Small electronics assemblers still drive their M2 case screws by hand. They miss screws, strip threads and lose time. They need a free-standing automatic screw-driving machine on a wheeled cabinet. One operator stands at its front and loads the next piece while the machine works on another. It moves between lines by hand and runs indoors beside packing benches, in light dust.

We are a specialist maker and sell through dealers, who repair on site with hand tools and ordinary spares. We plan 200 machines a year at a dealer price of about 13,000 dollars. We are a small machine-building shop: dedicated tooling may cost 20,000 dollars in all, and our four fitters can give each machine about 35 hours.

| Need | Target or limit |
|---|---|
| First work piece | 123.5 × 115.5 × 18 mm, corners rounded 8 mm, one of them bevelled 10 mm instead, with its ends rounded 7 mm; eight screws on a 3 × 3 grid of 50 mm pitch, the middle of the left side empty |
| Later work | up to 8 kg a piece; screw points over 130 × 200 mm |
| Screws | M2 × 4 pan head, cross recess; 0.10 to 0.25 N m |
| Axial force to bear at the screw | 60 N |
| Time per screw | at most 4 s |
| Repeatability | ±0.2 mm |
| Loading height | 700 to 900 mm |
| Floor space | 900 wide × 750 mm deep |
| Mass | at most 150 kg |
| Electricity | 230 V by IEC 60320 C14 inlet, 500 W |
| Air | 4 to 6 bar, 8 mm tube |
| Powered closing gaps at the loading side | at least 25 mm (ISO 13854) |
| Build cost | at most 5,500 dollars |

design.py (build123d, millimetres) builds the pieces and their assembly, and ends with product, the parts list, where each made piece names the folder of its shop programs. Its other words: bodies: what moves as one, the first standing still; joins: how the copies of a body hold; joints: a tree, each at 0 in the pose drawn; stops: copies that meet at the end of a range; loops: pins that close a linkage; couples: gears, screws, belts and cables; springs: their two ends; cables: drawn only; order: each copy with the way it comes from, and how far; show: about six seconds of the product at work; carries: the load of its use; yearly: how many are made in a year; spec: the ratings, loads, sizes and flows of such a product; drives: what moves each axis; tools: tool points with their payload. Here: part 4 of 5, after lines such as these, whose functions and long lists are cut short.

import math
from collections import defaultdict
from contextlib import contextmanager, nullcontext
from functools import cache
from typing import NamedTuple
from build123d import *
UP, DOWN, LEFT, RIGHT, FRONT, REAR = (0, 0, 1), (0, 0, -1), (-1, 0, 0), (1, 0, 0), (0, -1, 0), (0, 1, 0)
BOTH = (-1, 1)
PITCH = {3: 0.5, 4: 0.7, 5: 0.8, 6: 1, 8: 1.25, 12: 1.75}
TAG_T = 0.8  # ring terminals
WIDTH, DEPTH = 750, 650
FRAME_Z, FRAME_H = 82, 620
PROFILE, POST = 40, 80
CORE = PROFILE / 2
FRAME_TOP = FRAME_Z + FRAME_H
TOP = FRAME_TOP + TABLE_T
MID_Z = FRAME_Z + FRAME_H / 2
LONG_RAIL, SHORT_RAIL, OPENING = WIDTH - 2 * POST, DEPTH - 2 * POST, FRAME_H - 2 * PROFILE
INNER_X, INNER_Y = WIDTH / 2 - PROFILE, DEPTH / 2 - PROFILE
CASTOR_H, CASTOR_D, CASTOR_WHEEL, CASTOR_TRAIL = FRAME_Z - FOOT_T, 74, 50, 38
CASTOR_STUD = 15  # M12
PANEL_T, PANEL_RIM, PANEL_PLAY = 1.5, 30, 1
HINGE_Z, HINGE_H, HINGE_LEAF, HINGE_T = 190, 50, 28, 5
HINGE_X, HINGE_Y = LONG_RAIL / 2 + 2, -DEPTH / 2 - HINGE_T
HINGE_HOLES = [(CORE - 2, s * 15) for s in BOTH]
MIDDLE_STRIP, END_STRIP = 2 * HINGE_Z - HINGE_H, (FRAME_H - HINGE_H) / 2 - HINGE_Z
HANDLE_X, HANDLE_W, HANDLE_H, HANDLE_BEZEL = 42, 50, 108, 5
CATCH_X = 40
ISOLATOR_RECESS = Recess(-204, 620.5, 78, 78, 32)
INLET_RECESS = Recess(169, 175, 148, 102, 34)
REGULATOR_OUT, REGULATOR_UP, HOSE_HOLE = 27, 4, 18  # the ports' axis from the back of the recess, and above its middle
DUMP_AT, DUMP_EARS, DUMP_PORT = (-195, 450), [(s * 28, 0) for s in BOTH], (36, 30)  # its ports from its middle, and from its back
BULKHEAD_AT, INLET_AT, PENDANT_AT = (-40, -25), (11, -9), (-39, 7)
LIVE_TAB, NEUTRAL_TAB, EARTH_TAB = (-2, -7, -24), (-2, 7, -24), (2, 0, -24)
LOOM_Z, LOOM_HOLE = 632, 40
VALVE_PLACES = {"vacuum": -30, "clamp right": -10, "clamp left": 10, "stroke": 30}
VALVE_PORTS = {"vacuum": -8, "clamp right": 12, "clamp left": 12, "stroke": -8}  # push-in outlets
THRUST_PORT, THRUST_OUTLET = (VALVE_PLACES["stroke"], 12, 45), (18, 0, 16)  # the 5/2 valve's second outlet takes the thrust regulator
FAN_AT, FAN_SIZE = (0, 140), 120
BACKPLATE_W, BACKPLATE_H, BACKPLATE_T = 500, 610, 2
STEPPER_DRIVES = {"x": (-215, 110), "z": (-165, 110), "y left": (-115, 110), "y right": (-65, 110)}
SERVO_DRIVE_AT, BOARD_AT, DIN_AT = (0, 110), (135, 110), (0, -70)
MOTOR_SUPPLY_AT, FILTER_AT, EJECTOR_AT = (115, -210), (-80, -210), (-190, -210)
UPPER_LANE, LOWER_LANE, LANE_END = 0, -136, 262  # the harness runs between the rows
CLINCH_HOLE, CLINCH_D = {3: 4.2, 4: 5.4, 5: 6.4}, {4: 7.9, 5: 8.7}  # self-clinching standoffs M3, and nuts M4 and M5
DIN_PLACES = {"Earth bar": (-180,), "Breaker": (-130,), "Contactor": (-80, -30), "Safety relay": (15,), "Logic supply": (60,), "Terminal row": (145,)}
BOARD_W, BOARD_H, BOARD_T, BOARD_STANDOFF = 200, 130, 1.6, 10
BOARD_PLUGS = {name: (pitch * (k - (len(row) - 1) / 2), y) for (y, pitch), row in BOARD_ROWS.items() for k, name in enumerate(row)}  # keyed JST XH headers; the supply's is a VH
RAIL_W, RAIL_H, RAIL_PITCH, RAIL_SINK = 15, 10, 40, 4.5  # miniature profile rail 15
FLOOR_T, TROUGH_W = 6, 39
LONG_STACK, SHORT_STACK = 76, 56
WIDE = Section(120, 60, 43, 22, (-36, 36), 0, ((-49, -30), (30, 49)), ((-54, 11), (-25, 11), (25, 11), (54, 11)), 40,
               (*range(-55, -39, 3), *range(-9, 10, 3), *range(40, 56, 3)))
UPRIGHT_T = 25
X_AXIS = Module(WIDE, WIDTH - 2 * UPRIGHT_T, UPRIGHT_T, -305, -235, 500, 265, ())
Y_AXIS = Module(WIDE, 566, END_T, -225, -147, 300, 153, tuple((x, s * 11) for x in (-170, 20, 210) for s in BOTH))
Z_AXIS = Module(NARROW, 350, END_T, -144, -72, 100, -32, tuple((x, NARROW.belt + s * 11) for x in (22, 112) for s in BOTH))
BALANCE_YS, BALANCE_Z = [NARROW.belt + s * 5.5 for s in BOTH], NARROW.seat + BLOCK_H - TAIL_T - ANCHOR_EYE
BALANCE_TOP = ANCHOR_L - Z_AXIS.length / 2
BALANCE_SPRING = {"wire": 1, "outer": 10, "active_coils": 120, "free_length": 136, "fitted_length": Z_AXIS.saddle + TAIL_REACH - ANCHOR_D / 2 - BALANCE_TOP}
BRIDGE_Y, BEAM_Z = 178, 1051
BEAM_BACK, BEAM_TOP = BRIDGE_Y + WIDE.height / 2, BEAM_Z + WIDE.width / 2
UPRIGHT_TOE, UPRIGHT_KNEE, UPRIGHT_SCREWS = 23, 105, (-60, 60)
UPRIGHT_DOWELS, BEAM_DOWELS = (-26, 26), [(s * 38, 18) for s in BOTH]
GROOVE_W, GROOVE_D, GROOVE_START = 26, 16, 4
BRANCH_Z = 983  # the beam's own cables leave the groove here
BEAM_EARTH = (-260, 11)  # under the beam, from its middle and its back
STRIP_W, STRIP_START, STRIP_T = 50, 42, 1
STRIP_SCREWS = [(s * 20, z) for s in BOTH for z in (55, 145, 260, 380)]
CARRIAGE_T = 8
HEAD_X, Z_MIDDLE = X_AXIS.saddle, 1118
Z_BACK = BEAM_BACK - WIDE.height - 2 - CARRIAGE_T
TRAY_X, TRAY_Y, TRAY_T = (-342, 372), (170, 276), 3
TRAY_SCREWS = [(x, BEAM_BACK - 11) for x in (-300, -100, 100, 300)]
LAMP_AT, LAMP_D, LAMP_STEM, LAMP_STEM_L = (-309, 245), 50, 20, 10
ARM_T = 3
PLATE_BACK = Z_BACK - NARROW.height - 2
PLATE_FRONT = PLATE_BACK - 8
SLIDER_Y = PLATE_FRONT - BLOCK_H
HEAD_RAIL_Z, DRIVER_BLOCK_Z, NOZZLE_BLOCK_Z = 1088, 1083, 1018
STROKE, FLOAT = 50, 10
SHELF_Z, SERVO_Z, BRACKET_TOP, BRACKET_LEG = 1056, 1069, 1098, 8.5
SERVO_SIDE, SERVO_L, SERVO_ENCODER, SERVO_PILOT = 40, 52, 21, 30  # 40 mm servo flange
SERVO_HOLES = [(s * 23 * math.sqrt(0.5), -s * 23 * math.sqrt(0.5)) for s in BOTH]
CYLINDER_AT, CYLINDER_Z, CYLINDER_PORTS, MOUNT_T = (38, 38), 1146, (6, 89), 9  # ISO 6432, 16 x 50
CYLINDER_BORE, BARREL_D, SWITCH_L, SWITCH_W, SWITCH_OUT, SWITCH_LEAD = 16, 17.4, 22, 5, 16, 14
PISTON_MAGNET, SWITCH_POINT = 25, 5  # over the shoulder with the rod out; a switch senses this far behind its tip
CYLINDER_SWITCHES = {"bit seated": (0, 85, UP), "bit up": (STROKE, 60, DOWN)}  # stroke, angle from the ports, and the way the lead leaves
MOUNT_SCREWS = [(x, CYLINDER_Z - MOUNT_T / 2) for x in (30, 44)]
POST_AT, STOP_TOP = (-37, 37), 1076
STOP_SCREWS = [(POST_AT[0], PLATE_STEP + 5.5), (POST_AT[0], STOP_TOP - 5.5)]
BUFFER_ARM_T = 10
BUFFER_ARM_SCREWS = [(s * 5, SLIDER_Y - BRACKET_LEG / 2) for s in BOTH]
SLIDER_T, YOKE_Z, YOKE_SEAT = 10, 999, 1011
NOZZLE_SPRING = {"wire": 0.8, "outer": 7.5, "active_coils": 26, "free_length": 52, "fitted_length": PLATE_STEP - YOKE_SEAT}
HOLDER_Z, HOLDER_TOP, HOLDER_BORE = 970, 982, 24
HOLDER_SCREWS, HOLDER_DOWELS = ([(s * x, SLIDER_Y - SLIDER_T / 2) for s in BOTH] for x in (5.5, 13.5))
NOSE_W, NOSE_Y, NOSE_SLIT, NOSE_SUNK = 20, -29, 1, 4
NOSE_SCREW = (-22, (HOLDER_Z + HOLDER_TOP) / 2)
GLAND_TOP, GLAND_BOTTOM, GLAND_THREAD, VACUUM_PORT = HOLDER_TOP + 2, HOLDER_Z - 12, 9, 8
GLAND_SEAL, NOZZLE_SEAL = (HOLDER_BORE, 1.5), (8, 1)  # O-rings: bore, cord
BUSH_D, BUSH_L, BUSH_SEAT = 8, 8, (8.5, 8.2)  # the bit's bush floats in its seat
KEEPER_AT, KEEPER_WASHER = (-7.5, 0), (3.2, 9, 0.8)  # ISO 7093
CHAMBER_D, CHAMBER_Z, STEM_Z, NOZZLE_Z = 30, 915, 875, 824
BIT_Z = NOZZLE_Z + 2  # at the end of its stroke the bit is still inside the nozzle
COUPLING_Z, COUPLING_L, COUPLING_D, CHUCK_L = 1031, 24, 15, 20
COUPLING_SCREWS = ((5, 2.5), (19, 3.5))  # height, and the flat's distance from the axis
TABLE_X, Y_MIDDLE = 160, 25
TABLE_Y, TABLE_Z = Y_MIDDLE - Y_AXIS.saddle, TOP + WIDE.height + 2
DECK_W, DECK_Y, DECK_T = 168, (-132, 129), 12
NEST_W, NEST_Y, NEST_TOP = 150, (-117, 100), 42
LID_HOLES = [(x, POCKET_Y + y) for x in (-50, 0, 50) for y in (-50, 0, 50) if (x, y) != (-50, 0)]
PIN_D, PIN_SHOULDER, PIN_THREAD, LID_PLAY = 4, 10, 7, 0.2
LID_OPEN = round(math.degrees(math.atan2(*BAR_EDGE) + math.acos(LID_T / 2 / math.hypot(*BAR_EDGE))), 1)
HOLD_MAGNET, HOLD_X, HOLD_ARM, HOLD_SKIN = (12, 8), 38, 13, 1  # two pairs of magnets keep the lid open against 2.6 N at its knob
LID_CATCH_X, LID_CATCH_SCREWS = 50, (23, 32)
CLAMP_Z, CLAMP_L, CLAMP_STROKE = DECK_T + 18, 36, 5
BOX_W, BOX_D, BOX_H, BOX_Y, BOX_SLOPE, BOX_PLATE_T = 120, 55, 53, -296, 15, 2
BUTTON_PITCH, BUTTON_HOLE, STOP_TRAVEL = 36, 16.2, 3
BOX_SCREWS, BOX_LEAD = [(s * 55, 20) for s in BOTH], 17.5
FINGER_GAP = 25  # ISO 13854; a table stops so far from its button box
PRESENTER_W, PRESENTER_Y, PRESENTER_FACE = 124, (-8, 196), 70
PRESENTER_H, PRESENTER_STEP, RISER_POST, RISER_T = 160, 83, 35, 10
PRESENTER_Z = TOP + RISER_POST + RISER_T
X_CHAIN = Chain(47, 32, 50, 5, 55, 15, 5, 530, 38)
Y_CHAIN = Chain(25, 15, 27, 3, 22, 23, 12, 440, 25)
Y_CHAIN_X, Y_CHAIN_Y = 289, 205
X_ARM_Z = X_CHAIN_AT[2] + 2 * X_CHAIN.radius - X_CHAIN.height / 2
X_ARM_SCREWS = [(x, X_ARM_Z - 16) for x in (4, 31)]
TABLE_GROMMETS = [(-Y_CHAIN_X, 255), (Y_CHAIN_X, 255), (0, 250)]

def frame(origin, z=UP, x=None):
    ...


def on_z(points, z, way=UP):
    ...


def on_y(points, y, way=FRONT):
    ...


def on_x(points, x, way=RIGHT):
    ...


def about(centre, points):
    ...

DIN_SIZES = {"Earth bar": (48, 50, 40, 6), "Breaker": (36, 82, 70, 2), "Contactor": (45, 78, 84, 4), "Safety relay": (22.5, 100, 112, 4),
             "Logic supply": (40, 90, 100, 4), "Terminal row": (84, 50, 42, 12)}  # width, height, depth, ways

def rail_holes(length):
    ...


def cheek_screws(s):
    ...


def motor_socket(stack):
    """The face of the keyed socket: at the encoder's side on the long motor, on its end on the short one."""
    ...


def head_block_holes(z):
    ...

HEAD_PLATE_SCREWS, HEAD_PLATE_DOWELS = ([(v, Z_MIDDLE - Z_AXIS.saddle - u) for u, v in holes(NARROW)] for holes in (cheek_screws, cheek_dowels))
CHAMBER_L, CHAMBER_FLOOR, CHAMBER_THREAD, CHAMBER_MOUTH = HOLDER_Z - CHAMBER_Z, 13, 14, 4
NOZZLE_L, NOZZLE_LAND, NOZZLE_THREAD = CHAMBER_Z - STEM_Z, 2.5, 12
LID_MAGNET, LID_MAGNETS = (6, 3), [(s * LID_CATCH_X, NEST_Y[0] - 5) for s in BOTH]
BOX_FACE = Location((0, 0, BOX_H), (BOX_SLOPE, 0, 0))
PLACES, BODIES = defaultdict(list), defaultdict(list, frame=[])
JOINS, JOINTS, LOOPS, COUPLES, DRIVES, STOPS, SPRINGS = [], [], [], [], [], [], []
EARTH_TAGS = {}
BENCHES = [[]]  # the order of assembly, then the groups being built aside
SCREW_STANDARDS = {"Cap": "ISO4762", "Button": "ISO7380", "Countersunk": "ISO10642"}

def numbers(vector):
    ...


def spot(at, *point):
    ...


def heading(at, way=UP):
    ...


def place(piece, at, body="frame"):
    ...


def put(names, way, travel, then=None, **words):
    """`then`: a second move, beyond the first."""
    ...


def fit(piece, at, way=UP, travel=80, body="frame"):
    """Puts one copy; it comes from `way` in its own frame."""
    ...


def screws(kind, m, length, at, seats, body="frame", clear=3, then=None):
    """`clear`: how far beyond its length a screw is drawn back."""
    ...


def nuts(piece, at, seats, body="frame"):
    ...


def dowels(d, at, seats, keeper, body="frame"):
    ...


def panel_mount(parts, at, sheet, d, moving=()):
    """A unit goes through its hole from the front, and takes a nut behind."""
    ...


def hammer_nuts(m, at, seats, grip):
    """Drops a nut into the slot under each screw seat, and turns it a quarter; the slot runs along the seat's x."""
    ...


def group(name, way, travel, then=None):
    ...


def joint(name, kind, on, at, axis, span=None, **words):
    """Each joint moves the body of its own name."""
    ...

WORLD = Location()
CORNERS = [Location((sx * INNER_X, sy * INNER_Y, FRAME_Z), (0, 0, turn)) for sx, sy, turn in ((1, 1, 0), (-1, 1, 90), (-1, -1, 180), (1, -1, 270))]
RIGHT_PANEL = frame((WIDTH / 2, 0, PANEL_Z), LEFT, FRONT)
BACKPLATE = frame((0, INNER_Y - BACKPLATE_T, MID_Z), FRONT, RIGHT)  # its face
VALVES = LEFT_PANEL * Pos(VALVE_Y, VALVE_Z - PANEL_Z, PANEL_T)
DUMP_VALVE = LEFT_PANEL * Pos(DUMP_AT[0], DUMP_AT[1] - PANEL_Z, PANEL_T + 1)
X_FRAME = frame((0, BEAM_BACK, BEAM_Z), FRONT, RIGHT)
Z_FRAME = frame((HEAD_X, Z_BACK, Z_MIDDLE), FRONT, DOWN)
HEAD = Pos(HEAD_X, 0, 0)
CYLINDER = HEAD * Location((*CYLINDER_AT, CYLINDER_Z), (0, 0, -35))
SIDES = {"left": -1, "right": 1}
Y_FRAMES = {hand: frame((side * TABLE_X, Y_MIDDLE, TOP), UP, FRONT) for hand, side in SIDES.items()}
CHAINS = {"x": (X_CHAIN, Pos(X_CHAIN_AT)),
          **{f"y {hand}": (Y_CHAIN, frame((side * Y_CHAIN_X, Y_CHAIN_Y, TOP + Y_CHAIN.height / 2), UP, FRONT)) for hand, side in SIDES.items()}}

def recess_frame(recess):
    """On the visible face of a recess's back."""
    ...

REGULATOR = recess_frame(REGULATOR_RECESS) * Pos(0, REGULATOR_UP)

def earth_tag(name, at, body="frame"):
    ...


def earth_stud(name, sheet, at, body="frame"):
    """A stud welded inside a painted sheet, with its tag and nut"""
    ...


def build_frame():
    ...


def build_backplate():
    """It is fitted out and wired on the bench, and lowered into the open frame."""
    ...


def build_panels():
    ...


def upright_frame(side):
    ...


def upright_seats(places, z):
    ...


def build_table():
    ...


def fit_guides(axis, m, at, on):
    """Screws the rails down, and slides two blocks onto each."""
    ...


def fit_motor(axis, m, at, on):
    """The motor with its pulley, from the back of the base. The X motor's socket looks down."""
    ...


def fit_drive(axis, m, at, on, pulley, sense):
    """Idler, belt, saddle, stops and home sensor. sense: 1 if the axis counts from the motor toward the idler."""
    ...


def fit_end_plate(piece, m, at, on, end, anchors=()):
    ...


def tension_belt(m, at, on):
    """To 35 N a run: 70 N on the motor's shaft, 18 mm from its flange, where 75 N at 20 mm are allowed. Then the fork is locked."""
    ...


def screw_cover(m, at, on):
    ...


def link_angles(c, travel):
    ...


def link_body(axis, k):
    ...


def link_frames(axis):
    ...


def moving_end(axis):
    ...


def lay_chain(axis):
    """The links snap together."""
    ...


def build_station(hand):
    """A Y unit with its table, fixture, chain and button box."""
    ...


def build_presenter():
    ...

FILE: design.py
def build_bridge():
    with group("bridge", UP, 250):
        beam = fit("X beam", X_FRAME)
        fit_guides("x", X_AXIS, X_FRAME, "frame")
        earth = X_FRAME * frame((BEAM_EARTH[0], -WIDE.width / 2, BEAM_EARTH[1]), FRONT, LEFT)
        earth_tag("beam", earth)
        screws("Button", 4, 8, earth, on_z([(0, 0)], TAG_T))
        for hand, side in SIDES.items():
            dowels(4, X_FRAME, on_x(BEAM_DOWELS, side * X_AXIS.length / 2, (side, 0, 0)), beam)
            fit(f"{hand.title()} upright", upright_frame(side))
            screws("Cap", 5, 30, X_FRAME, on_x(WIDE.end_screws, side * (WIDTH / 2 - 5.5), (side, 0, 0)))
    screws("Cap", 8, 30, WORLD, upright_seats(UPRIGHT_SCREWS, TOP + UPRIGHT_TOE))
    fit_drive("x", X_AXIS, X_FRAME, "frame", fit_motor("x", X_AXIS, X_FRAME, "frame"), 1)
    tension_belt(X_AXIS, X_FRAME, "frame")
    carriage = X_FRAME * Pos(HEAD_X, 0, WIDE.height + 2)
    with group("carriage", FRONT, 60):
        dowels(4, Z_FRAME, on_z(Z_AXIS.dowels, 0), fit("Carriage plate", carriage, body="x"), "x")
    screws("Countersunk", 4, 16, carriage, on_z(cheek_screws(WIDE), CARRIAGE_T), "x")

    fixed_end, lamp = CHAINS["x"][1], Pos(*LAMP_AT, BEAM_TOP + TRAY_T)
    floor = (X_CHAIN.wall - X_CHAIN.height) / 2
    with group("tray", UP, 60):
        fit("Chain tray", Pos(0, 0, BEAM_TOP))
        fit("X chain fixed end", fixed_end)
        screws("Cap", 4, 12, fixed_end, on_z(X_CHAIN.screws, floor))
        nuts("Lock nut M4", fixed_end, on_z(X_CHAIN.screws, -X_CHAIN.height / 2 - TRAY_T, DOWN))
        panel_mount(["Lamp body", "Lamp lens", "Lamp cap"], lamp, TRAY_T, LAMP_STEM)
    screws("Button", 4, 10, WORLD, on_z(TRAY_SCREWS, BEAM_TOP + TRAY_T))
    strip = upright_frame(-1) * Pos(0, 0, UPRIGHT_T)
    fit("Loom cover", strip)
    screws("Button", 3, 6, strip, on_z(STRIP_SCREWS, STRIP_T))

    fit("Z base", Z_FRAME, body="x")
    screws("Countersunk", 5, 12, Z_FRAME, on_z(Z_AXIS.mounts, FLOOR_T), "x")
    with group("chain arm", REAR, 40):
        fit("X chain arm", Pos(HEAD_X, 0, X_ARM_Z - ARM_T), body="x")
        fit("X chain moving end", moving_end("x"), body="x")
        screws("Cap", 4, 12, moving_end("x"), on_z(X_CHAIN.screws, floor), "x")
        nuts("Lock nut M4", moving_end("x"), on_z(X_CHAIN.screws, -X_CHAIN.height / 2 - ARM_T, DOWN), "x")
    screws("Button", 4, 8, HEAD, on_y(X_ARM_SCREWS, Z_BACK + ARM_T, REAR), "x")
    pulley = fit_motor("z", Z_AXIS, Z_FRAME, "x")
    fit_guides("z", Z_AXIS, Z_FRAME, "x")
    fit_drive("z", Z_AXIS, Z_FRAME, "x", pulley, -1)
    fit_end_plate("Z bottom plate", Z_AXIS, Z_FRAME, "x", 1)
    tension_belt(Z_AXIS, Z_FRAME, "x")
    for y in BALANCE_YS:  # the upper hooks go on once the top plate is there
        spring = Z_FRAME * frame((BALANCE_TOP, y, BALANCE_Z), RIGHT)
        balance = fit("Balance spring", spring, DOWN, Z_AXIS.length, "x")
        SPRINGS.append({"copy": balance, "from": ["x", spot(spring, 0, 0, 0)], "to": ["z", spot(spring, 0, 0, BALANCE_SPRING["fitted_length"])]})
    fit_end_plate("Z top plate", Z_AXIS, Z_FRAME, "x", -1, BALANCE_YS)
    fit("Z cover", Z_FRAME, body="x")
    screw_cover(Z_AXIS, Z_FRAME, "x")
    fit("X cover", X_FRAME, RIGHT, WIDTH + UPRIGHT_T)  # it slides in and out under the carriage
    screw_cover(X_AXIS, X_FRAME, "frame")
    lay_chain("x")


def build_head():
    rail = HEAD * frame((0, PLATE_FRONT, HEAD_RAIL_Z), FRONT, UP)
    with group("head plate", FRONT, 60):
        fit("Head plate", HEAD, body="z")
        fit("Cylinder mount", HEAD, FRONT, body="z")
        stop = fit("Stop block", HEAD, FRONT, body="z")
        screws("Countersunk", 3, 12, HEAD, on_y(MOUNT_SCREWS + STOP_SCREWS, PLATE_BACK, REAR), "z")
        fit(f"Guide rail {Z_AXIS.rail_length}", rail, body="z")
        screws("Cap", 3, 10, rail, on_z([(x, 0) for x in rail_holes(Z_AXIS.rail_length)], RAIL_H - RAIL_SINK), "z")
        for z, body in ((DRIVER_BLOCK_Z, "stroke"), (NOZZLE_BLOCK_Z, "float")):
            fit("Guide block", rail * Pos(z - HEAD_RAIL_Z, 0), LEFT, 130, body)
    screws("Cap", 4, 16, HEAD, on_y(HEAD_PLATE_SCREWS, PLATE_FRONT), "z")

    with group("slider", FRONT, 60):
        slider = fit("Nozzle slider", HEAD, body="float")
        dowels(4, HEAD, on_z(HOLDER_DOWELS, HOLDER_TOP, DOWN), slider, "float")
    screws("Cap", 3, 10, HEAD, on_y(head_block_holes(NOZZLE_BLOCK_Z), SLIDER_Y - SLIDER_T + 3.5), "float")
    spring = HEAD * Pos(*POST_AT, YOKE_SEAT)
    SPRINGS.append({"copy": fit("Nozzle spring", spring, FRONT, 30, "float"), "from": ["float", spot(spring, 0, 0, 0)], "to": ["z", spot(spring, 0, 0, NOZZLE_SPRING["fitted_length"])]})
    post = fit("Spring post", HEAD * Pos(*POST_AT, YOKE_Z), DOWN, 70, "z")

    fit("Driver bracket", HEAD, FRONT, body="stroke")
    screws("Cap", 3, 12, HEAD, on_y(head_block_holes(DRIVER_BLOCK_Z), SLIDER_Y - BRACKET_LEG), "stroke")
    with group("buffer", UP, 40):
        fit("Buffer arm", HEAD, body="stroke")
        fit("Shock absorber", HEAD * Pos(*POST_AT, STOP_TOP), body="stroke")
        fit("Thin nut M8", HEAD * frame((*POST_AT, BRACKET_TOP), DOWN), UP, 30, "stroke")
    screws("Cap", 3, 16, HEAD, on_z(BUFFER_ARM_SCREWS, BRACKET_TOP + BUFFER_ARM_T), "stroke")
    fit("Thin nut M6", HEAD * Pos(*CYLINDER_AT, SERVO_Z), FRONT, 30, "stroke")
    fit("Thin nut M16", HEAD * frame((*CYLINDER_AT, CYLINDER_Z - MOUNT_T), DOWN, RIGHT), RIGHT, 40, "z")
    with group("cylinder", UP, 100):
        cylinder = [place("Cylinder body", CYLINDER, "z"), place("Cylinder rod", CYLINDER, "stroke")]
        put(cylinder, UP, 10)
        for name in CYLINDER_SWITCHES:
            switch = fit("Cylinder switch", cylinder_switch(name), RIGHT, 20, "z")
            band = place("Switch band", cylinder_switch(name) * Pos(0, 0, SWITCH_L / 2), "z")
            BENCHES[-1].append({"put": [band], "in_place": "opened"})
            JOINS.extend([band, other, "clamp"] for other in (cylinder[0], switch))
    for z in CYLINDER_PORTS:
        fit("Throttle elbow", cylinder_elbow(z), UP, 15, "z")
    with group("driver", UP, 90):
        servo = HEAD * Pos(0, 0, SERVO_Z)
        motor = [place("Servo body", servo, "stroke"), place("Servo rotor", servo, "spindle")]
        put([*motor, place("Servo encoder", servo, "stroke")], UP, 10)
        coupling = HEAD * Pos(0, 0, COUPLING_Z)
        fit("Coupling", coupling, DOWN, 30, "spindle")
        chuck = fit("Bit chuck", coupling, DOWN, 30, "spindle")
        for z, flat in COUPLING_SCREWS:
            fit("Set screw", coupling * frame((0, -flat - 4, z), FRONT), UP, 10, "spindle")
    screws("Cap", 4, 12, servo, on_z(SERVO_HOLES, 5), "stroke")

    with group("nozzle", DOWN, 40):
        holder = fit("Nozzle holder", HEAD, body="float")
        gland = fit("Vacuum gland", HEAD * Pos(0, 0, HOLDER_TOP), body="float")
        screws("Cap", 4, 16, HEAD, on_x([NOSE_SCREW], NOSE_W / 2 - NOSE_SUNK), "float")
        JOINS.append([gland, holder, "clamp"])
        fit("Bit bush", HEAD * Pos(0, 0, GLAND_TOP - BUSH_SEAT[1]), UP, 20, "float")
        fit("Washer M3", HEAD * Pos(*KEEPER_AT, GLAND_TOP), UP, 10, "float")
        screws("Button", 3, 6, HEAD, on_z([KEEPER_AT], GLAND_TOP + KEEPER_WASHER[2]), "float")
        fit("Elbow", HEAD * Pos(VACUUM_PORT, 0, GLAND_TOP), UP, 15, "float")
        fit("Gland seal", HEAD * Pos(0, 0, HOLDER_Z - GLAND_SEAL[1] / 2), DOWN, 20, "float")
        fit("Vacuum chamber", HEAD * Pos(0, 0, CHAMBER_Z), DOWN, 30, "float")
    screws("Cap", 4, 20, HEAD, on_z(HOLDER_SCREWS, HOLDER_Z, DOWN), "float")
    JOINS.append([fit("Bit", HEAD * Pos(0, 0, BIT_Z), DOWN, 113, "spindle"), chuck, "clamp"])
    with group("nozzle tip", DOWN, 105):
        stem = fit("Nozzle", HEAD * Pos(0, 0, STEM_Z), body="float")
        JOINS.append([fit("Nozzle tube", HEAD * Pos(0, 0, NOZZLE_Z), DOWN, 20, "float"), stem, "glue"])
        fit("Nozzle seal", HEAD * Pos(0, 0, CHAMBER_Z + NOZZLE_SEAL[1] / 2), UP, 20, "float")

    joint("stroke", "slide", "z", (HEAD_X, SLIDER_Y, DRIVER_BLOCK_Z), UP, (0, STROKE))
    joint("float", "slide", "z", (HEAD_X, SLIDER_Y, NOZZLE_BLOCK_Z), UP, (0, FLOAT))
    joint("spindle", "hinge", "stroke", (HEAD_X, 0, SERVO_Z), DOWN)
    STOPS.extend([{"joint": "stroke", "at": 0, "between": cylinder}, {"joint": "stroke", "at": STROKE, "between": cylinder},
                  {"joint": "float", "at": 0, "between": [slider, post]}, {"joint": "float", "at": FLOAT, "between": [slider, stop]}])
    DRIVES.extend([{"joint": "stroke", "by": cylinder, "rated": 69, "peak": 104, "speed": 300},  # lifting, at 4 and 6 bar
                   {"joint": "spindle", "by": motor, "rated": 0.32, "peak": 0.95, "speed": 18000}])


def cylinder_elbow(z):
    """The lower elbow leans, so that its tube passes the upper one."""
    return CYLINDER * frame((9, 0, z), RIGHT, (0, -0.15, 1) if z == CYLINDER_PORTS[0] else UP)


def cylinder_switch(name):
    """Each switch points its tip at the nearer end cap, so that it reaches the piston's magnet there."""
    stroke, turn, lead = CYLINDER_SWITCHES[name]
    return CYLINDER * Location((0, 0, PISTON_MAGNET + stroke), (0, 0, turn)) * frame((0, 0, 0), lead, RIGHT) * Pos(0, 0, -SWITCH_POINT)


def hang_door(hand):
    side, body = SIDES[hand], f"door {hand}"
    catch = Pos(side * CATCH_X, -INNER_Y - CORE, FRAME_TOP - PROFILE)
    seats = [frame((s * 12, 0, -14), DOWN, RIGHT) for s in BOTH]
    hammer_nuts(5, catch, seats, 14)
    magnet = fit("Door catch", catch, DOWN, 30)
    screws("Button", 5, 25, catch, seats)
    hinges = [frame((side * HINGE_X, HINGE_Y, MID_Z + s * HINGE_Z), FRONT, (side, 0, 0)) for s in BOTH]
    post_seats, door_holes = [frame((x, y, 0), UP, REAR) for x, y in HINGE_HOLES], [(-x, y) for x, y in HINGE_HOLES]
    for at in hinges:
        hammer_nuts(5, at, post_seats, HINGE_T)
    with group(body, FRONT, 60):
        leaf = fit(f"{hand.title()} door", frame((side * LONG_RAIL / 4, PANEL_T - DEPTH / 2, MID_Z), FRONT, RIGHT), body=body)
        JOINS.append([fit("Door handle", frame((side * HANDLE_X, -DEPTH / 2, MID_Z), FRONT, (side, 0, 0)), UP, 30, body), leaf, "snap"])
        earth_stud(body, leaf, frame((side * (LONG_RAIL / 2 - 25), PANEL_T - DEPTH / 2, MID_Z), REAR, DOWN), body)
        for at in hinges:
            put([place("Hinge post leaf", at), place("Hinge door leaf", at, body)], FRONT, 20)
            screws("Countersunk", 5, 16, at, on_z(door_holes, 0), body)
            nuts("Lock nut M5", at, on_z(door_holes, -HINGE_T - PANEL_T, DOWN), body)
    for at in hinges:
        screws("Countersunk", 5, 16, at, post_seats)
    joint(body, "hinge", "frame", (side * HINGE_X, HINGE_Y, MID_Z), (0, 0, side), (0, 180), holds_by=[magnet, leaf])


def snap_strips():
    def strip(length, at, profile):
        JOINS.append([fit(f"Slot strip {length:.0f}", at, UP, 15), profile, "snap"])

    for piece, length, outward in (("Long rail", LONG_RAIL, 1), ("Short rail", SHORT_RAIL, -1)):
        for k, at in enumerate(PLACES[piece]):
            s = outward * BOTH[k % 2]
            strip(length, at * frame((0, s * CORE, 0), (0, s, 0), RIGHT), f"{piece}-{k + 1}")
    for k, corner in enumerate(CORNERS):
        for face in (frame((PROFILE, -CORE, FRAME_H / 2), RIGHT, UP), frame((-CORE, PROFILE, FRAME_H / 2), REAR, UP)):
            hinged = heading(corner * face) == list(FRONT)
            for length, middle in [(MIDDLE_STRIP, 0), *[(END_STRIP, s * (FRAME_H - END_STRIP) / 2) for s in BOTH]] if hinged else [(FRAME_H, 0)]:
                strip(length, corner * face * Pos(middle, 0), f"Corner post-{k + 1}")


build_frame()
build_panels()
build_backplate()
build_table()
build_station("left")
build_station("right")
build_presenter()
build_bridge()
build_head()
hang_door("left")
hang_door("right")
snap_strips()


# ---------------------------------------------------------------- Cables and tubes

CABLES, HARNESS = [], []
BLACK_LEAD, GREY_LEAD, EARTH_LEAD, SERVO_LEAD = "black rubber", "grey plastic", "#8fb020 plastic", "#f0a070 plastic"
AIR_TUBE, VACUUM_TUBE, SPIRAL_WRAP = "#3c8fdc plastic", "#d9c9cf plastic", "#ebc6bc plastic"
BEND = 4.2  # bend radius over diameter
UNDER_TABLE, BESIDE_DECK = 650, DECK_W / 2 + 16
LOOM_LANES = {"servo": (-1, 4), "down": (5, 5), "up": (9.5, 5), "vacuum": (-7, 5), "home z": (-11, 3), "bit up": (-7.5, 0.9), "bit seated": (3.5, -0.3),
              "motor z": (-8, -4), "motor x": (-1, -4), "lamp": (5, -4), "home x": (9.5, -4), "earth": (7.5, 0)}  # toward the rear, and outward


class Pass(NamedTuple):
    """A point that a cable passes in a given direction."""
    at: tuple
    way: tuple
    body: str = "frame"


def leaving(at, point=(0, 0, 0), way=UP, body="frame"):
    return Pass(spot(at, *point), heading(at, way), body)


def entering(at, point=(0, 0, 0), way=UP, body="frame"):
    return leaving(at, point, -Vector(way), body)


def cable(d, finish, *route):
    """Lays a cable along passes and plain corners; the corners lie on the frame, and are rounded."""
    points, through = [Vector(p.at if isinstance(p, Pass) else p) for p in route], []
    corners = [0 < k < len(route) - 1 and not isinstance(p, Pass) for k, p in enumerate(route)]
    for k, (p, here) in enumerate(zip(route, points)):
        if isinstance(p, Pass):
            through.append((p.body, here, Vector(p.way)))
        elif not corners[k]:
            through.append(("frame", here, here - points[k - 1] if k else points[1] - here))
        else:
            come, go = here - points[k - 1], points[k + 1] - here
            room = min(come.length / (1 + corners[k - 1]), go.length / (1 + corners[k + 1])) - 0.5
            reach = min(max(BEND * d * math.tan(math.radians(come.get_angle(go)) / 2), d), room)
            through += [("frame", here - come.normalized() * reach, come), ("frame", here + go.normalized() * reach, go)]
    CABLES.append({"d": d, "finish": finish, "through": [[body, numbers(at), numbers(way.normalized())] for body, at, way in through]})


def on_plate(*points):
    return [spot(BACKPLATE, *p) for p in points]


def rail_terminal(unit, way, edge, copy=0):
    width, height, depth, ways = DIN_SIZES[unit]
    return DIN_PLACES[unit][copy] + (way - (ways - 1) / 2) * width / ways, DIN_AT[1] + edge * (height - 14) / 2, depth - 14


def drive_plug(axis, plug):
    (x, y), depth = (SERVO_DRIVE_AT, 142) if axis == "servo" else (STEPPER_DRIVES[axis], 88)
    return x, y + {"motor": 40, "signals": 0, "supply": -42}[plug], depth


def board_plug(name):
    return *about(BOARD_AT, [BOARD_PLUGS[name]])[0], BOARD_STANDOFF + BOARD_T


def next_slot():
    """The next free place in the harness: across its lane, and off the backplate."""
    row, column = divmod(len(HARNESS), 5)
    HARNESS.append((5 * (column - 2), 9 + 5 * row))
    return HARNESS[-1]


def down_to_lane(d, terminal, slot):
    """From a terminal out, over its unit's edge, and down into the nearer lane."""
    x, y, depth = terminal
    lane = (UPPER_LANE if y > DIN_AT[1] else LOWER_LANE) + slot[0]
    short = max((2 * BEND * d) ** 2 - (lane - y) ** 2, 0)  # a terminal close to the lane loops sideways
    aside, top = x + math.sqrt(short), max(depth + BEND * d + abs(lane - y) / 4, slot[1] + 2 * BEND * d)
    return [terminal, (x, y, top), (aside, lane, top), (aside, lane, slot[1])]


def link(d, finish, start, end):
    """A cable between two terminals on the backplate."""
    slot = next_slot()
    out, back = down_to_lane(d, start, slot), down_to_lane(d, end, slot)
    (x0, y0, _), (x1, y1, _) = out[-1], back[-1]
    if y0 != y1:
        side = math.copysign(LANE_END + slot[0], x0 + x1)
        out += [(side, y0, slot[1]), (side, y1, slot[1])]
    elif abs(x1 - x0) < 2 * BEND * d:  # neighbours are bridged directly
        top = max(out[1][2], back[1][2])
        out, back = [start, (*start[:2], top)], [end, (*end[:2], top)]
    cable(d, finish, *on_plate(*out, *back[::-1]))


def outgoing(d, terminal, side, z):
    """From a terminal along its lane to one side of the backplate, then up or down to z."""
    slot = next_slot()
    route = down_to_lane(d, terminal, slot)
    x = side * (LANE_END + slot[0])
    return on_plate(*route, (x, route[-1][1], slot[1]), (x, z - MID_Z, slot[1]))


def rising(terminal, y, z):
    """From a plug out to y, and up to z."""
    x, _, level = start = spot(BACKPLATE, *terminal)
    return [start, (x, y, level), (x, y, z)]


def valve_port(name):
    return spot(VALVES, VALVE_PLACES[name], VALVE_PORTS[name], 51)


def to_sensor(m, at, body="frame"):
    """In by the hole in a module's back, and round to the home sensor."""
    level, (x, y) = m.section.seat + 12, m.sensor
    return [leaving(at, (*m.lead_hole, z), UP, body) for z in (0, level - 12)] + [leaving(at, (x - 3.5, y, level), RIGHT, body)]


def up_the_groove(name, top):
    """Out through the left panel, round the table's edge, and up the groove of the left upright."""
    (rear, out), x = LOOM_LANES[name], GROOVE_D / 2 - WIDTH / 2
    y = BRIDGE_Y + rear
    return [Pass((x + 40, y, LOOM_Z - out - 2), LEFT), (x - 25 - out, y, LOOM_Z - out - 2), Pass((x - 25 - out, y, TOP - 10), UP),
            Pass((x - out, y, TOP + STRIP_START), UP), Pass((x - out, y, top), UP)]


def branch(name):
    route = up_the_groove(name, BRANCH_Z - 30)
    return route + [(*route[-1].at[:2], BRANCH_Z)]


def along_chain(axis, across=0, up=0):
    c, at = CHAINS[axis]
    return [leaving(at, (-c.bracket, across, up), RIGHT),
            *[leaving(link_at, (c.pitch / 2, across, up), RIGHT, link_body(axis, k)) for k, link_at in enumerate(link_frames(axis))]]


def to_carriage(name):
    (rear, out), route = LOOM_LANES[name], up_the_groove(name, BEAM_TOP)
    return [*route, Pass((-318, BRIDGE_Y + 16 + rear, BEAM_TOP + 40 + out), (1, 0.55, 0)), *along_chain("x", rear, out)]


def to_table(hand, aside):
    """Up through the tabletop, along a Y chain, and round to the side of its table."""
    side, axis = SIDES[hand], f"y {hand}"
    table, level = Pos(side * TABLE_X, TABLE_Y, TABLE_Z), CHAINS[axis][1].position.Z
    x, rise, back = side * (Y_CHAIN_X + aside), TABLE_GROMMETS[0][1] + 3, Y_CHAIN_Y - Y_CHAIN.end + 50 - TABLE_Y
    return [(x, rise, 600), Pass((x, rise, level - 16), UP), Pass((x, rise - 16, level), FRONT), *along_chain(axis, side * aside),
            leaving(moving_end(axis), (-Y_CHAIN.bracket - 8, side * aside, 0), LEFT, axis),
            leaving(table, (side * (BESIDE_DECK + 14.5), back + aside, 3), (-side * 29, 0, 24.5), axis),
            leaving(table, (side * (BESIDE_DECK - aside), back - 19, DECK_T + 3), FRONT, axis)]


def over_the_head(across, out):
    """The arch from the carriage to the head."""
    x = HEAD_X + across
    return [Pass((x + 56, 222 + out, 1292), (0.2, -0.2, 1), "x"), Pass((x + 58, 238 + out, 1356), (0, 0.15, 1), "x"),
            Pass((x + 42, 21 - out, 1364), (0, -0.3, -1), "z"), Pass((x + 47, 13 - out, 1318), DOWN, "z")]


def to_switch(d, name):
    """Down beside the cylinder; a lead that leaves its switch downward turns round below it."""
    end, r = cylinder_switch(name) * Pos(SWITCH_LEAD, 0, SWITCH_L), BEND * d
    if CYLINDER_SWITCHES[name][2] == UP:
        return [entering(end, (0, 0, z), body="z") for z in (58, 0)]
    return [leaving(end, (2 * r, 0, 0), body="z"), leaving(end, (r, 0, r), LEFT, "z"), entering(end, body="z")]

def wire_supplies():
    inlet, isolator = recess_frame(INLET_RECESS) * Pos(*INLET_AT), recess_frame(ISOLATOR_RECESS)
    (_, y, z), (_, y_in, z_in), (_, y_out, z_out) = pins = spot(inlet, *LIVE_TAB), spot(isolator, 12, -14, -55), spot(isolator, -12, 14, -55)
    cable(6, BLACK_LEAD, pins[0], (-255, y, z), (-255, y_in, z), (-255, y_in, z_in), pins[1])
    cable(6, BLACK_LEAD, *outgoing(6, rail_terminal("Breaker", 0.5, 1), -1, 540), (-255, y_out, 540), (-255, y_out, z_out), pins[2])
    (x, y), (supply_x, supply_y) = FILTER_AT, about(MOTOR_SUPPLY_AT, [(-100, 0)])[0]
    link(5, BLACK_LEAD, rail_terminal("Breaker", 0.5, -1), (x - 14, y - 24, 30))
    link(5, BLACK_LEAD, (x - 4, y + 24, 30), (supply_x, supply_y - 25, 16))
    link(5, BLACK_LEAD, (x + 14, y + 24, 30), rail_terminal("Logic supply", 0.5, -1))
    link(5, GREY_LEAD, (supply_x, supply_y + 25, 16), rail_terminal("Contactor", 0.5, -1))
    link(5, GREY_LEAD, rail_terminal("Contactor", 0.5, 1), rail_terminal("Contactor", 0.5, 1, 1))
    link(5, GREY_LEAD, rail_terminal("Contactor", 0.5, -1, 1), rail_terminal("Terminal row", 5.5, -1))
    link(4, GREY_LEAD, rail_terminal("Terminal row", 8.5, 1), drive_plug("servo", "supply"))
    for k, axis in enumerate(STEPPER_DRIVES):
        link(4, GREY_LEAD, rail_terminal("Terminal row", 2 * k + 0.5, 1), drive_plug(axis, "supply"))
        link(3, GREY_LEAD, board_plug(f"drive {axis}"), drive_plug(axis, "signals"))
    link(4, GREY_LEAD, rail_terminal("Logic supply", 2.5, 1), board_plug("supply"))
    link(3, GREY_LEAD, rail_terminal("Logic supply", 0.5, 1), rail_terminal("Safety relay", 2, 1))
    for k in range(2):  # each contactor's coil and mirror contact
        link(3, GREY_LEAD, rail_terminal("Safety relay", k, -1), rail_terminal("Contactor", 3, -1, k))
    link(3, GREY_LEAD, rail_terminal("Safety relay", 1, 1), board_plug("safety"))
    link(3, GREY_LEAD, board_plug("servo"), drive_plug("servo", "signals"))
    link(3, GREY_LEAD, board_plug("vacuum"), (EJECTOR_AT[0], EJECTOR_AT[1] - 25, 65))
    _, y, z = fan = spot(RIGHT_PANEL, FAN_AT[0] - FAN_SIZE / 2, FAN_AT[1] - 40, 14)
    cable(4.5, GREY_LEAD, *outgoing(4.5, board_plug("fan"), 1, z), (fan[0], y + 120, z), fan)
    _, y, z = valves = spot(VALVES, 38, -45, 32)
    cable(4, GREY_LEAD, *outgoing(4, board_plug("valves"), -1, z), (valves[0], y + 200, z), valves)
    for source, plug in ((rail_terminal("Safety relay", 3, 1), (15, -8, 62)), (board_plug("air"), (10, 17, 55))):
        _, y, z = end = spot(DUMP_VALVE, *plug)
        cable(3, GREY_LEAD, *outgoing(3, source, -1, z), (end[0], y + 200, z), end)
    _, y, z = pendant = spot(recess_frame(INLET_RECESS), *PENDANT_AT, -14)
    cable(4, GREY_LEAD, *outgoing(4, board_plug("pendant"), -1, z + 50), (-295, y, z + 50), (-295, y, z), pendant)


def wire_earth():
    def tag(name, body="frame"):
        return entering(EARTH_TAGS[name], (18, 0, 2.4), RIGHT, body)

    def from_bar(way, edge, side, z):
        return outgoing(3, rail_terminal("Earth bar", way, edge), side, z)

    _, y, z = pin = spot(recess_frame(INLET_RECESS) * Pos(*INLET_AT), *EARTH_TAB)
    cable(3, EARTH_LEAD, *from_bar(0, -1, -1, z), (-265, y, z), pin)
    for name, way, side in (("table", 5, 1), ("frame", 2, -1)):
        x, y, z = spot(EARTH_TAGS[name], 40, 0, 2.4)
        cable(3, EARTH_LEAD, *from_bar(way, 1, side, 590), (x, y, 590), (x, y, z), tag(name))
    for (hand, side), lower, upper in zip(SIDES.items(), (2, 4), (0, 4)):
        cable(3, EARTH_LEAD, *from_bar(lower, -1, side, 130), (side * 275, -150, 130), (side * 275, -150, MID_Z + 40),
              (side * 275, -200, MID_Z + 40), Pass((side * 275, -200, MID_Z), DOWN), tag(f"door {hand}", f"door {hand}"))
        x, y, z = spot(EARTH_TAGS[hand], 60, 0, 2.4)
        cable(3, EARTH_LEAD, *from_bar(upper, 1, side, z), (x, y, z), tag(hand))
    x, y, z = spot(EARTH_TAGS["rear"], 60, 0, 2.4)
    cable(3, EARTH_LEAD, *from_bar(5, -1, 1, z), (x, y, z), tag("rear"))
    x, y, z = spot(EARTH_TAGS["floor"], 60, 0, 2.4)
    cable(3, EARTH_LEAD, *from_bar(1, -1, -1, 145), (x, y, 145), (x, y, z), tag("floor"))
    groove = up_the_groove("earth", BRANCH_Z - 30)
    _, y, z = groove[0].at
    cable(3, EARTH_LEAD, *rising(rail_terminal("Earth bar", 1, 1), 140, z), *groove, (*groove[-1].at[:2], tag("beam").at[2]),
          Pass((-X_AXIS.length / 2 + 5, y, tag("beam").at[2]), RIGHT), tag("beam"))


def lay_air():
    x, y, z = spot(recess_frame(INLET_RECESS), *BULKHEAD_AT, -18)
    line, _, level = inlet = spot(REGULATOR, -80, 0, REGULATOR_OUT)
    cable(8, BLACK_LEAD, (x, y, z), (x + 42, y, z), (x + 42, y - 50, z + 80), (line, y - 70, level), inlet)
    below, above = (spot(DUMP_VALVE, 0, s * DUMP_PORT[0], DUMP_PORT[1]) for s in BOTH)
    cable(8, BLACK_LEAD, spot(REGULATOR, 76, 0, REGULATOR_OUT), (line, DUMP_AT[0], level), Pass(below, UP))
    x, y, z = feed = spot(VALVES, 0, -32, 9)
    cable(8, BLACK_LEAD, above, (*above[:2], above[2] + 38), (x, y, z - 45), feed)
    _, y, z = port = valve_port("vacuum")
    cable(4, AIR_TUBE, *outgoing(4, (EJECTOR_AT[0] + 5, EJECTOR_AT[1] + 10, 45), -1, 500), (-280, y, 500), (-280, y, z), port)
    for hand, side in SIDES.items():
        axis, (_, y, z), table = f"y {hand}", valve_port(f"clamp {hand}"), Pos(side * TABLE_X, TABLE_Y, TABLE_Z)
        route, front, inward = to_table(hand, 0), NEST_Y[0] - 8.5, (-side, 0, 0)
        cable(4, BLACK_LEAD, valve_port(f"clamp {hand}"), (route[0][0], y, z), (route[0][0], 100, 600), *route,
              leaving(table, (side * BESIDE_DECK, front + 18, DECK_T + 3), FRONT, axis), leaving(table, (side * (BESIDE_DECK - 18), front, DECK_T + 3), inward, axis),
              leaving(table, (side * 40, front, DECK_T + 3), inward, axis), leaving(table, (side * 17, front, DECK_T + 8), inward, axis))


def wire_table():
    for hand, side in SIDES.items():
        axis, at = f"y {hand}", Y_FRAMES[hand]
        x, _, z = socket = spot(at * Pos(Y_AXIS.motor, 0) * motor_socket(LONG_STACK), 0, 0, 0)
        cable(6, BLACK_LEAD, *rising(drive_plug(axis, "motor"), 100, z - 15), (x, 140, z - 15), Pass(socket, REAR))
        x, y, _ = spot(at, *Y_AXIS.lead_hole, 0)
        cable(3, BLACK_LEAD, *rising(board_plug(f"home {axis}"), 200, UNDER_TABLE), (x, 200, UNDER_TABLE), (x, y, UNDER_TABLE), *to_sensor(Y_AXIS, at))
        route, table, (y, z) = to_table(hand, 3.5), Pos(side * TABLE_X, TABLE_Y, TABLE_Z), (LID_MAGNETS[0][1], DECK_T + 10)
        cable(2.5, BLACK_LEAD, *rising(board_plug(f"lid {hand}"), 215, 600), (route[0][0], 215, 600), *route,
              leaving(table, (side * (BESIDE_DECK - 5), y + 14, z), FRONT, axis), leaving(table, (side * (BESIDE_DECK - 19), y, z), (-side, 0, 0), axis),
              leaving(table, (side * (LID_CATCH_X + 10), y, z), (-side, 0, 0), axis))
        for k, name in ((-1, f"start {hand}"), (0, f"clamp {hand}"), (1, None)):  # the third is the reset on the left, and the stop on the right
            x, y, z = side * TABLE_X + 3.2 * k, BOX_Y + BOX_LEAD, UNDER_TABLE + 8
            source = rising(board_plug(name), 205, z) if name else outgoing(3, rail_terminal("Safety relay", 1 + side, -side), side, z)
            button = Pos(side * TABLE_X, BOX_Y, TOP) * BOX_FACE * Pos(k * BUTTON_PITCH, 0, BOX_PLATE_T)
            cable(3, BLACK_LEAD, *source, (x, 50, z), (x, y, z), Pass((x, y, TOP), UP),
                  entering(button, (-7 * k, 0, -18), (-k, 0, -0.3)) if k else entering(button, (0, 4, -22), DOWN))
    x, y = TABLE_GROMMETS[2]
    cable(4, BLACK_LEAD, *rising(board_plug("presenter"), y, 600), (x, y, 600), (x, y, PRESENTER_Z + 25), (x, PRESENTER_Y[1], PRESENTER_Z + 25))


def wire_bridge():
    def from_plug(name, terminal, y):
        return rising(terminal, y, LOOM_Z - LOOM_LANES[name][1] - 2)

    x, y, _ = socket = spot(PLACES["Long stepper"][-1] * motor_socket(LONG_STACK), 0, 0, 0)
    cable(6, BLACK_LEAD, *from_plug("motor x", drive_plug("x", "motor"), 160), *branch("motor x"), (x, BRIDGE_Y, BRANCH_Z), (x, y, BRANCH_Z), socket)
    x, y, z = spot(X_FRAME, *X_AXIS.lead_hole, -24)
    cable(3, BLACK_LEAD, *from_plug("home x", board_plug("home x"), 188), *branch("home x"), (x - 9, BRIDGE_Y + 9.5, BRANCH_Z), (x - 12, y, BRANCH_Z),
          (x - 14, y, z), *to_sensor(X_AXIS, X_FRAME))
    x, y = LAMP_AT
    cable(3, BLACK_LEAD, *from_plug("lamp", board_plug("lamp"), 183), *branch("lamp"), (x - 22, BRIDGE_Y + 5, BRANCH_Z), (x - 33, y, BRANCH_Z),
          (x - 33, y, BEAM_TOP - 22), (x, y, BEAM_TOP - 22), (x, y, BEAM_TOP + TRAY_T - LAMP_STEM_L))

    def chain_exit(name, back):
        return leaving(moving_end("x"), (-back, LOOM_LANES[name][0], -LOOM_LANES[name][1]), LEFT, "x")

    cable(6, BLACK_LEAD, *from_plug("motor z", drive_plug("z", "motor"), 150), *to_carriage("motor z"), chain_exit("motor z", X_CHAIN.bracket),
          entering(PLACES["Short stepper"][0] * motor_socket(SHORT_STACK), body="x"))
    cable(3, BLACK_LEAD, *from_plug("home z", board_plug("home z"), 167), *to_carriage("home z"), chain_exit("home z", 0),
          leaving(Z_FRAME, (Z_AXIS.lead_hole[0], 45, -80), (0, -1, 1), "x"), *to_sensor(Z_AXIS, Z_FRAME, "x"))
    _, y, level = lift = valve_port("stroke")
    outlets = {"up": [lift, (-300, y, level)], "down": [leaving(VALVES * Pos(THRUST_PORT), THRUST_OUTLET, RIGHT)]}
    for k, (name, z) in enumerate(zip(outlets, CYLINDER_PORTS)):
        rear, out = LOOM_LANES[name]
        cable(4, AIR_TUBE, *outlets[name], (-300 + 5 * k, BRIDGE_Y + rear, LOOM_Z - out - 2), *to_carriage(name), chain_exit(name, 0),
              *over_the_head(-4, 2 - 4 * k), entering(cylinder_elbow(z), (17, 0, 8.5), RIGHT, "z"))
    for name, y, lane in (("bit up", 172, (5.5, -2.5)), ("bit seated", 178, (-1.5, -5.5))):
        cable(2.5, BLACK_LEAD, *from_plug(name, board_plug(name), y), *to_carriage(name), chain_exit(name, 0), *over_the_head(*lane), *to_switch(2.5, name))
    tie = (HEAD_X + 42, 12, 1219)
    cable(7, SERVO_LEAD, *from_plug("servo", drive_plug("servo", "motor"), 105), *to_carriage("servo"), chain_exit("servo", 0), *over_the_head(2, 2.5),
          Pass(tie, DOWN, "z"), Pass((HEAD_X + 106, 5, 1082), DOWN, "stroke"), Pass((HEAD_X + 68, 5, 1044), LEFT, "stroke"),
          *[Pass((HEAD_X + 28.5, 6, z), UP, "stroke") for z in (1082, SERVO_Z + SERVO_L + 3)])
    cable(4, VACUUM_TUBE, *outgoing(4, (EJECTOR_AT[0] - 5, EJECTOR_AT[1] + 30, 45), -1, 560), (-275, BRIDGE_Y - 7, 560), (-275, BRIDGE_Y - 7, LOOM_Z - 7),
          *to_carriage("vacuum"), chain_exit("vacuum", 0), *over_the_head(2, -3.5), Pass((tie[0] + 5.5, *tie[1:]), DOWN, "z"),
          Pass((HEAD_X + 111.5, 5, 1082), DOWN, "stroke"), Pass((HEAD_X + 88, 5, 1036), (-1, 0, -1), "stroke"),
          entering(HEAD * Pos(VACUUM_PORT, 0, GLAND_TOP), (17, 0, 8.5), RIGHT, "float"))
    cable(16, SPIRAL_WRAP, *over_the_head(0, 0))
    cable(12, SPIRAL_WRAP, Pass((tie[0] + 2, *tie[1:]), DOWN, "z"), Pass((HEAD_X + 108, 5, 1082), DOWN, "stroke"))


wire_supplies()
wire_earth()
lay_air()
wire_table()
wire_bridge()


# ---------------------------------------------------------------- A working cycle

SHOW, POSE = [], defaultdict(float)
SCREW_RUN, SCREW_PITCH = 4, 0.4  # an M2 screw, run in by two diameters
OVERRUN, BIT_ABOVE = 1, 0.5  # with the screw seated: the stroke that is left, and the bit's point over the work
TRAVEL_Z = 38  # the screw passes over knobs, hinge bars and presenter
PICK_Z = PRESENTER_Z + PRESENTER_STEP + 3.5 - NOZZLE_Z  # the nozzle round the screw's head, 0.5 over the disc
TOUCH_Z = TABLE_Z + NEST_TOP + SCREW_RUN - NOZZLE_Z  # the screw's tip at its thread
DRIVE_Z = TABLE_Z + NEST_TOP + BIT_ABOVE - OVERRUN - BIT_Z  # the nozzle floats, and the screw seats before the stroke's end
MEET_Z = DRIVE_Z + SCREW_RUN  # the bit has found the screw's recess, and the driver floats on its air
LOAD_Y = math.ceil(BOX_Y + BOX_D / 2 + FINGER_GAP - TABLE_Y - DECK_Y[0])


def move(seconds, targets, steady=False):
    POSE.update(targets)
    SHOW.append({"move": {name: round(value, 4) for name, value in targets.items()}, "seconds": round(seconds, 3), "steady": steady})


def chain_pose(axis, position):
    c = CHAINS[axis][0]
    now, drawn = link_angles(c, abs(position)), link_angles(c, 0)
    return {link_body(axis, k): now[k] - now[k - 1] - drawn[k] + drawn[k - 1] for k in range(c.still, c.links)}


def traverse(targets):
    """Moves X and the tables together at 400 mm/s, while their chains roll along."""
    start = dict(POSE)
    longest = max(abs(end - start.get(axis, 0)) for axis, end in targets.items())
    steps = math.ceil(longest / 20)
    for k in range(1, steps + 1):
        pose = {axis: start.get(axis, 0) + (end - start.get(axis, 0)) * k / steps for axis, end in targets.items()}
        move(longest / steps / 400, {**pose, **{name: angle for axis in pose for name, angle in chain_pose(axis, pose[axis]).items()}}, True)


def drive_screw(hand, hole, meanwhile=None):
    """Picks a screw from the presenter, and drives it through one hole of a lid."""
    traverse({"x": -HEAD_X, f"y {hand}": -TABLE_Y - hole[1], **(meanwhile or {})})
    move(0.15, {"z": PICK_Z})
    move(0.15, {"z": TRAVEL_Z})
    traverse({"x": SIDES[hand] * TABLE_X + hole[0] - HEAD_X})
    move(0.3, {"z": TOUCH_Z, "stroke": 0})  # the driver lands on its shock absorber while the bit is still clear of the screw
    move(0.25, {"z": MEET_Z, "float": TOUCH_Z - MEET_Z, "stroke": OVERRUN, "spindle": POSE["spindle"] + 360}, True)
    move(0.08, {"z": DRIVE_Z, "float": TOUCH_Z - DRIVE_Z, "stroke": OVERRUN + SCREW_RUN})
    for turns, rpm in ((SCREW_RUN / SCREW_PITCH - 1, 1500), (1, 150)):  # the last turn is slow, so that the rotor's swing adds only 0.02 N m
        run = turns * SCREW_PITCH
        move(60 * turns / rpm, {"stroke": POSE["stroke"] - run, "float": POSE["float"] - run, "spindle": POSE["spindle"] + 360 * turns}, True)
    move(0.05, {"z": DRIVE_Z + POSE["float"], "float": 0})
    move(0.3, {"z": TRAVEL_Z, "stroke": STROKE})


move(0.3, {"z": TRAVEL_Z, "stroke": STROKE, "clamp left": CLAMP_STROKE, "clamp right": CLAMP_STROKE})
drive_screw("left", LID_HOLES[0])
drive_screw("left", LID_HOLES[-1])
drive_screw("right", LID_HOLES[0], {"y left": LOAD_Y})
move(0.7, {"clamp left": 0, "lid left": LID_OPEN})
drive_screw("right", LID_HOLES[-1])
move(0.6, {"lid left": 0})
traverse({"x": -HEAD_X, "y right": LOAD_Y})


# ---------------------------------------------------------------- The pieces

def made(material, finish, *names, **words):
    return {name: {"folder": name.lower().replace(" ", "_"), "material": material, "finish": finish, **words} for name in names}


def bought(what, material, finish, grams, *threads, **words):
    return {"bought": what, "material": material, "finish": finish, "grams": grams, **({"threads": list(threads)} if threads else {}), **words}


def thread(d, start, end, male=False, pitch=None):
    return {"male": male, "d": d, "pitch": pitch or PITCH[d], "from": list(start), "to": list(end)}


def tapped_at(d, points, z0, z1):
    return [thread(d, (x, y, z0), (x, y, z1)) for x, y in points]


GREY, ORANGE, BLUE, CREAM = "#c4c6c1 paint", "#e8602a plastic", "#1f8fd8 plastic", "#ece6d6 paint"
CASTOR = "levelling castor, 50 mm wheel, M12 stem, 250 kg"
HINGE = "die-cast zinc profile hinge 50 x 56"
ISOLATOR = "main isolator switch, 2 poles, 230 V 20 A, lockable, for a 22.5 mm hole"
GAUGE = "pressure gauge 44, 10 bar, G1/8 at the back"
STEPPERS = {"Long": "closed-loop NEMA 23 stepper motor 56 x 76, 1.9 N m, 2.8 A, 1000-line encoder", "Short": "closed-loop NEMA 23 stepper motor 56 x 56, 1.2 N m, 2.8 A, 1000-line encoder"}
GUIDE = "profile rail and carriage miniature 15, standard, 4.61 kN, cut to length"
X_CHAIN_UNIT, Y_CHAIN_UNIT = "energy chain 25 x 40, pitch 47, R55, with end brackets", "energy chain 12 x 20, pitch 25, R22, with end brackets"
LAMP = "LED signal column 50 mm, red, with buzzer, 24 V 2 W"
AIR_CYLINDER = "double-acting air cylinder ISO 6432, bore 16, stroke 50, magnetic piston, 121 N at 6 bar"
CLAMP_CYLINDER = "free-mount air cylinder 10 x 5, spring return, 42 N at 6 bar"
SERVO = "brushless servo motor 40 mm, 48 V 100 W, 0.32 N m, 3000 rpm, with encoder"
STOP_BUTTON = "emergency stop 16 mm, 25 mm head, twist release, 2 NC, 24 V 3 A"
BUTTON_THREAD = thread(16, (0, 0, 0), (0, 0, -9), True, 1)
PRESENTER = "turntable screw presenter for M2, 24 V 12 W, with counter and ready signal"

PIECES = {
    **made("aluminium 6063-T6", "aluminium", "Corner post", "Long rail", "Short rail", "Cross rail", "X beam", "Y base", "Z base", "X cover", "Y cover", "Z cover"),
    **made("aluminium 6061-T6", "aluminium", "Tabletop", "Left upright", "Right upright", "Y rear plate", "Y front plate", "Z top plate", "Z bottom plate",
           "Wide saddle", "Z saddle", "Idler fork", "Belt hanger", "End stop", "Carriage plate", "Head plate", "Cylinder mount", "Stop block", "Driver bracket",
           "Nozzle slider", "Nozzle holder", "Table plate", "Hinge bar", "Button box", "Riser plate"),
    **made("aluminium 6061-T6", "aluminium", "Buffer arm", threads=[thread(8, (*POST_AT, BRACKET_TOP), (*POST_AT, BRACKET_TOP + BUFFER_ARM_T), pitch=1)]),
    **made("aluminium 5052-H32", "aluminium", "Chain tray", "X chain arm", "Y chain arm", "Button plate", "Spring tail"),
    **made("steel DC01", GREY, "Left panel", "Right panel", "Rear panel", "Floor panel", "Left door", "Right door", "Isolator recess", "Regulator recess", "Inlet recess"),
    **made("mild steel S235", "zinc steel", "Frame angle", "Corner gusset", "Foot plate"),
    **made("galvanised steel DX51D", "zinc steel", "Backplate"),
    **made("stainless steel 304", "stainless steel", "Loom cover", "Home flag", "Nozzle tube"),
    **made("phenolic laminate", ORANGE, "Nest", "Lid", "Side bar"),
    **made("acetal (POM)", "white plastic", "Pusher"),
    **made("spring steel", "steel", "Balance spring", "Nozzle spring"),
    **made("stainless steel 303", "stainless steel", "Coupling", "Idler pin"),
    **made("stainless steel 303", "stainless steel", "Nozzle", threads=[thread(8, (0, 0, NOZZLE_L + NOZZLE_LAND), (0, 0, NOZZLE_L + NOZZLE_THREAD), True, 1)]),
    **made("aluminium 6061-T6", "aluminium", "Vacuum gland", threads=[thread(24, (0, 0, GLAND_BOTTOM - HOLDER_TOP), (0, 0, GLAND_BOTTOM - HOLDER_TOP + GLAND_THREAD), True, 1)]),
    **made("aluminium 6061-T6", "#1646c8 anodised aluminium", "Vacuum chamber",
           threads=[thread(24, (0, 0, CHAMBER_L - CHAMBER_MOUTH), (0, 0, CHAMBER_L - CHAMBER_THREAD), pitch=1),
                    thread(8, (0, 0, CHAMBER_MOUTH), (0, 0, CHAMBER_FLOOR), pitch=1)]),
    **made("FR4", "green plastic", "Controller board"),

    **{name: {"bought": f"{SCREW_STANDARDS[name.split()[0]]} {name.split()[2]}", "finish": "stainless steel"} for name in PLACES if " screw M" in name},
    **{name: {"bought": f"ISO2338 {name.split()[1]}"} for name in PLACES if name.startswith("Dowel")},
    "Set screw": {"bought": "ISO4026 M4x4"},
    "Nut M4": {"bought": "ISO4032 M4"},
    "Lock nut M4": {"bought": "ISO10511 M4"},
    "Lock nut M5": {"bought": "ISO7040 M5"},
    "Thin nut M6": {"bought": "ISO4035 M6"},
    "Thin nut M8": {"bought": "ISO4035 M8x1"},
    "Thin nut M12": {"bought": "ISO4035 M12"},
    "Thin nut M16": {"bought": "ISO4035 M16x1.5"},
    "Bearing inner ring": {"bought": "BEARING 688"},
    "Bearing outer ring": {"bought": "BEARING 688"},
    **{f"{name} seal": {"bought": f"ORING {bore}x{cord}"} for name, (bore, cord) in (("Gland", GLAND_SEAL), ("Nozzle", NOZZLE_SEAL))},
    **{f"{name} magnet": {"bought": f"MAGNET {d}x{height}"} for name, (d, height) in (("Lid", LID_MAGNET), ("Hold", HOLD_MAGNET))},
    **{f"Hammer nut M{m}": bought(f"hammer nut for profile 40, slot 8, M{m}, steel, with a holding spring", "mild steel", "zinc steel", 5, thread(m, (0, 0, 2.2), (0, 0, -5))) for m in (4, 5, 6)},
    "Board standoff": {"bought": f"STANDOFF M3x{BOARD_STANDOFF + BACKPLATE_T}"},
    **{f"Clinch nut M{m}": {"bought": f"CLINCH M{m}"} for m in CLINCH_D},
    "Panel shim": bought("slotted shim 16 x 24 x 1 for M5, laminated, peeled to fit", "aluminium", "aluminium", 0.8),
    "Harness ring": bought("nylon harness ring 31 x 56, for one M4 screw", "PA6 V0", "white plastic", 4),
    "Inlet boot": bought("insulating boot for an IEC 60320 C14 inlet", "rubber", "black rubber", 5),
    "Lid pin": bought("shoulder screw 4 x 10, M3", "stainless steel", "stainless steel", 2, thread(3, (0, 0, 0), (0, 0, -PIN_THREAD), True)),
    "Riser post": bought("hexagon standoff M6 x 35, male and female", "mild steel", "zinc steel", 22, thread(6, (0, 0, 0), (0, 0, -7.5), True), thread(6, (0, 0, RISER_POST), (0, 0, RISER_POST - 12))),
    "Earth stud": bought("earthing weld stud M4 x 8 with a wide flange, steel", "mild steel", "copper", 1, thread(4, (0, 0, 1), (0, 0, 8), True)),
    "Weld stud": bought("weld stud M4 x 8 with a wide flange, steel", "mild steel", "copper", 1, thread(4, (0, 0, 1), (0, 0, 8), True)),
    "Earth tag": bought("toothed crimp ring terminal M4, 1.5 mm2", "copper", "nickel", 1),
    "Contact washer": bought("serrated contact washer M4, wide, NF E 25-511", "spring steel", "zinc steel", 1.3),
    "Washer M3": bought("wide washer M3, ISO 7093", "stainless steel", "stainless steel", 0.35),
    "Washer M6": bought("wide washer M6, ISO 7093", "mild steel", "zinc steel", 2.8),
    "Hose grommet": bought("rubber grommet for an 18 mm hole, 1.5 mm panel", "rubber", "black rubber", 1),
    "Spacer ring": bought("spacer ring 8 x 10 x 1", "mild steel", "steel", 0.2),
    "Bearing spacer": bought("spacer ring 8 x 10 x 2.7, sold with the idler", "mild steel", "steel", 0.6),
    "Bit bush": bought("sintered bush 4 x 8 x 8", "sintered bronze", "bronze", 2),
    "Loom grommet": bought("rubber grommet for a 40 mm hole, 1.5 mm panel", "rubber", "light grey rubber", 5),
    "Table grommet": bought("rubber grommet for a 16 mm hole, 8 mm panel", "rubber", "black rubber", 2),
    "Elbow": bought("miniature push-in elbow M5, 4 mm tube, 10 bar", "brass", "nickel", 5, thread(5, (0, 0, 0), (0, 0, -3.5), True)),
    "Throttle elbow": bought("one-way air throttle valve, meter-out, push-in elbow M5, 4 mm tube, 10 bar", "brass", "nickel", 7, thread(5, (0, 0, 0), (0, 0, -3.5), True)),
    **{name: bought(f"slot cover strip, slot 8, cut to {name.split()[2]}", "PVC", BLUE, round(0.025 * int(name.split()[2])), flexible=True) for name in PLACES if name.startswith("Slot strip")},

    "Castor stem": bought(CASTOR, "mild steel", "zinc steel", 160, thread(12, (0, 0, CASTOR_H), (0, 0, CASTOR_H + CASTOR_STUD), True)),
    "Castor body": bought(CASTOR, "die-cast aluminium", CREAM, 330),
    "Castor wheel": bought(CASTOR, "PA6", "black plastic", 55),
    "Castor pad": bought(CASTOR, "PA6", "black plastic", 90),
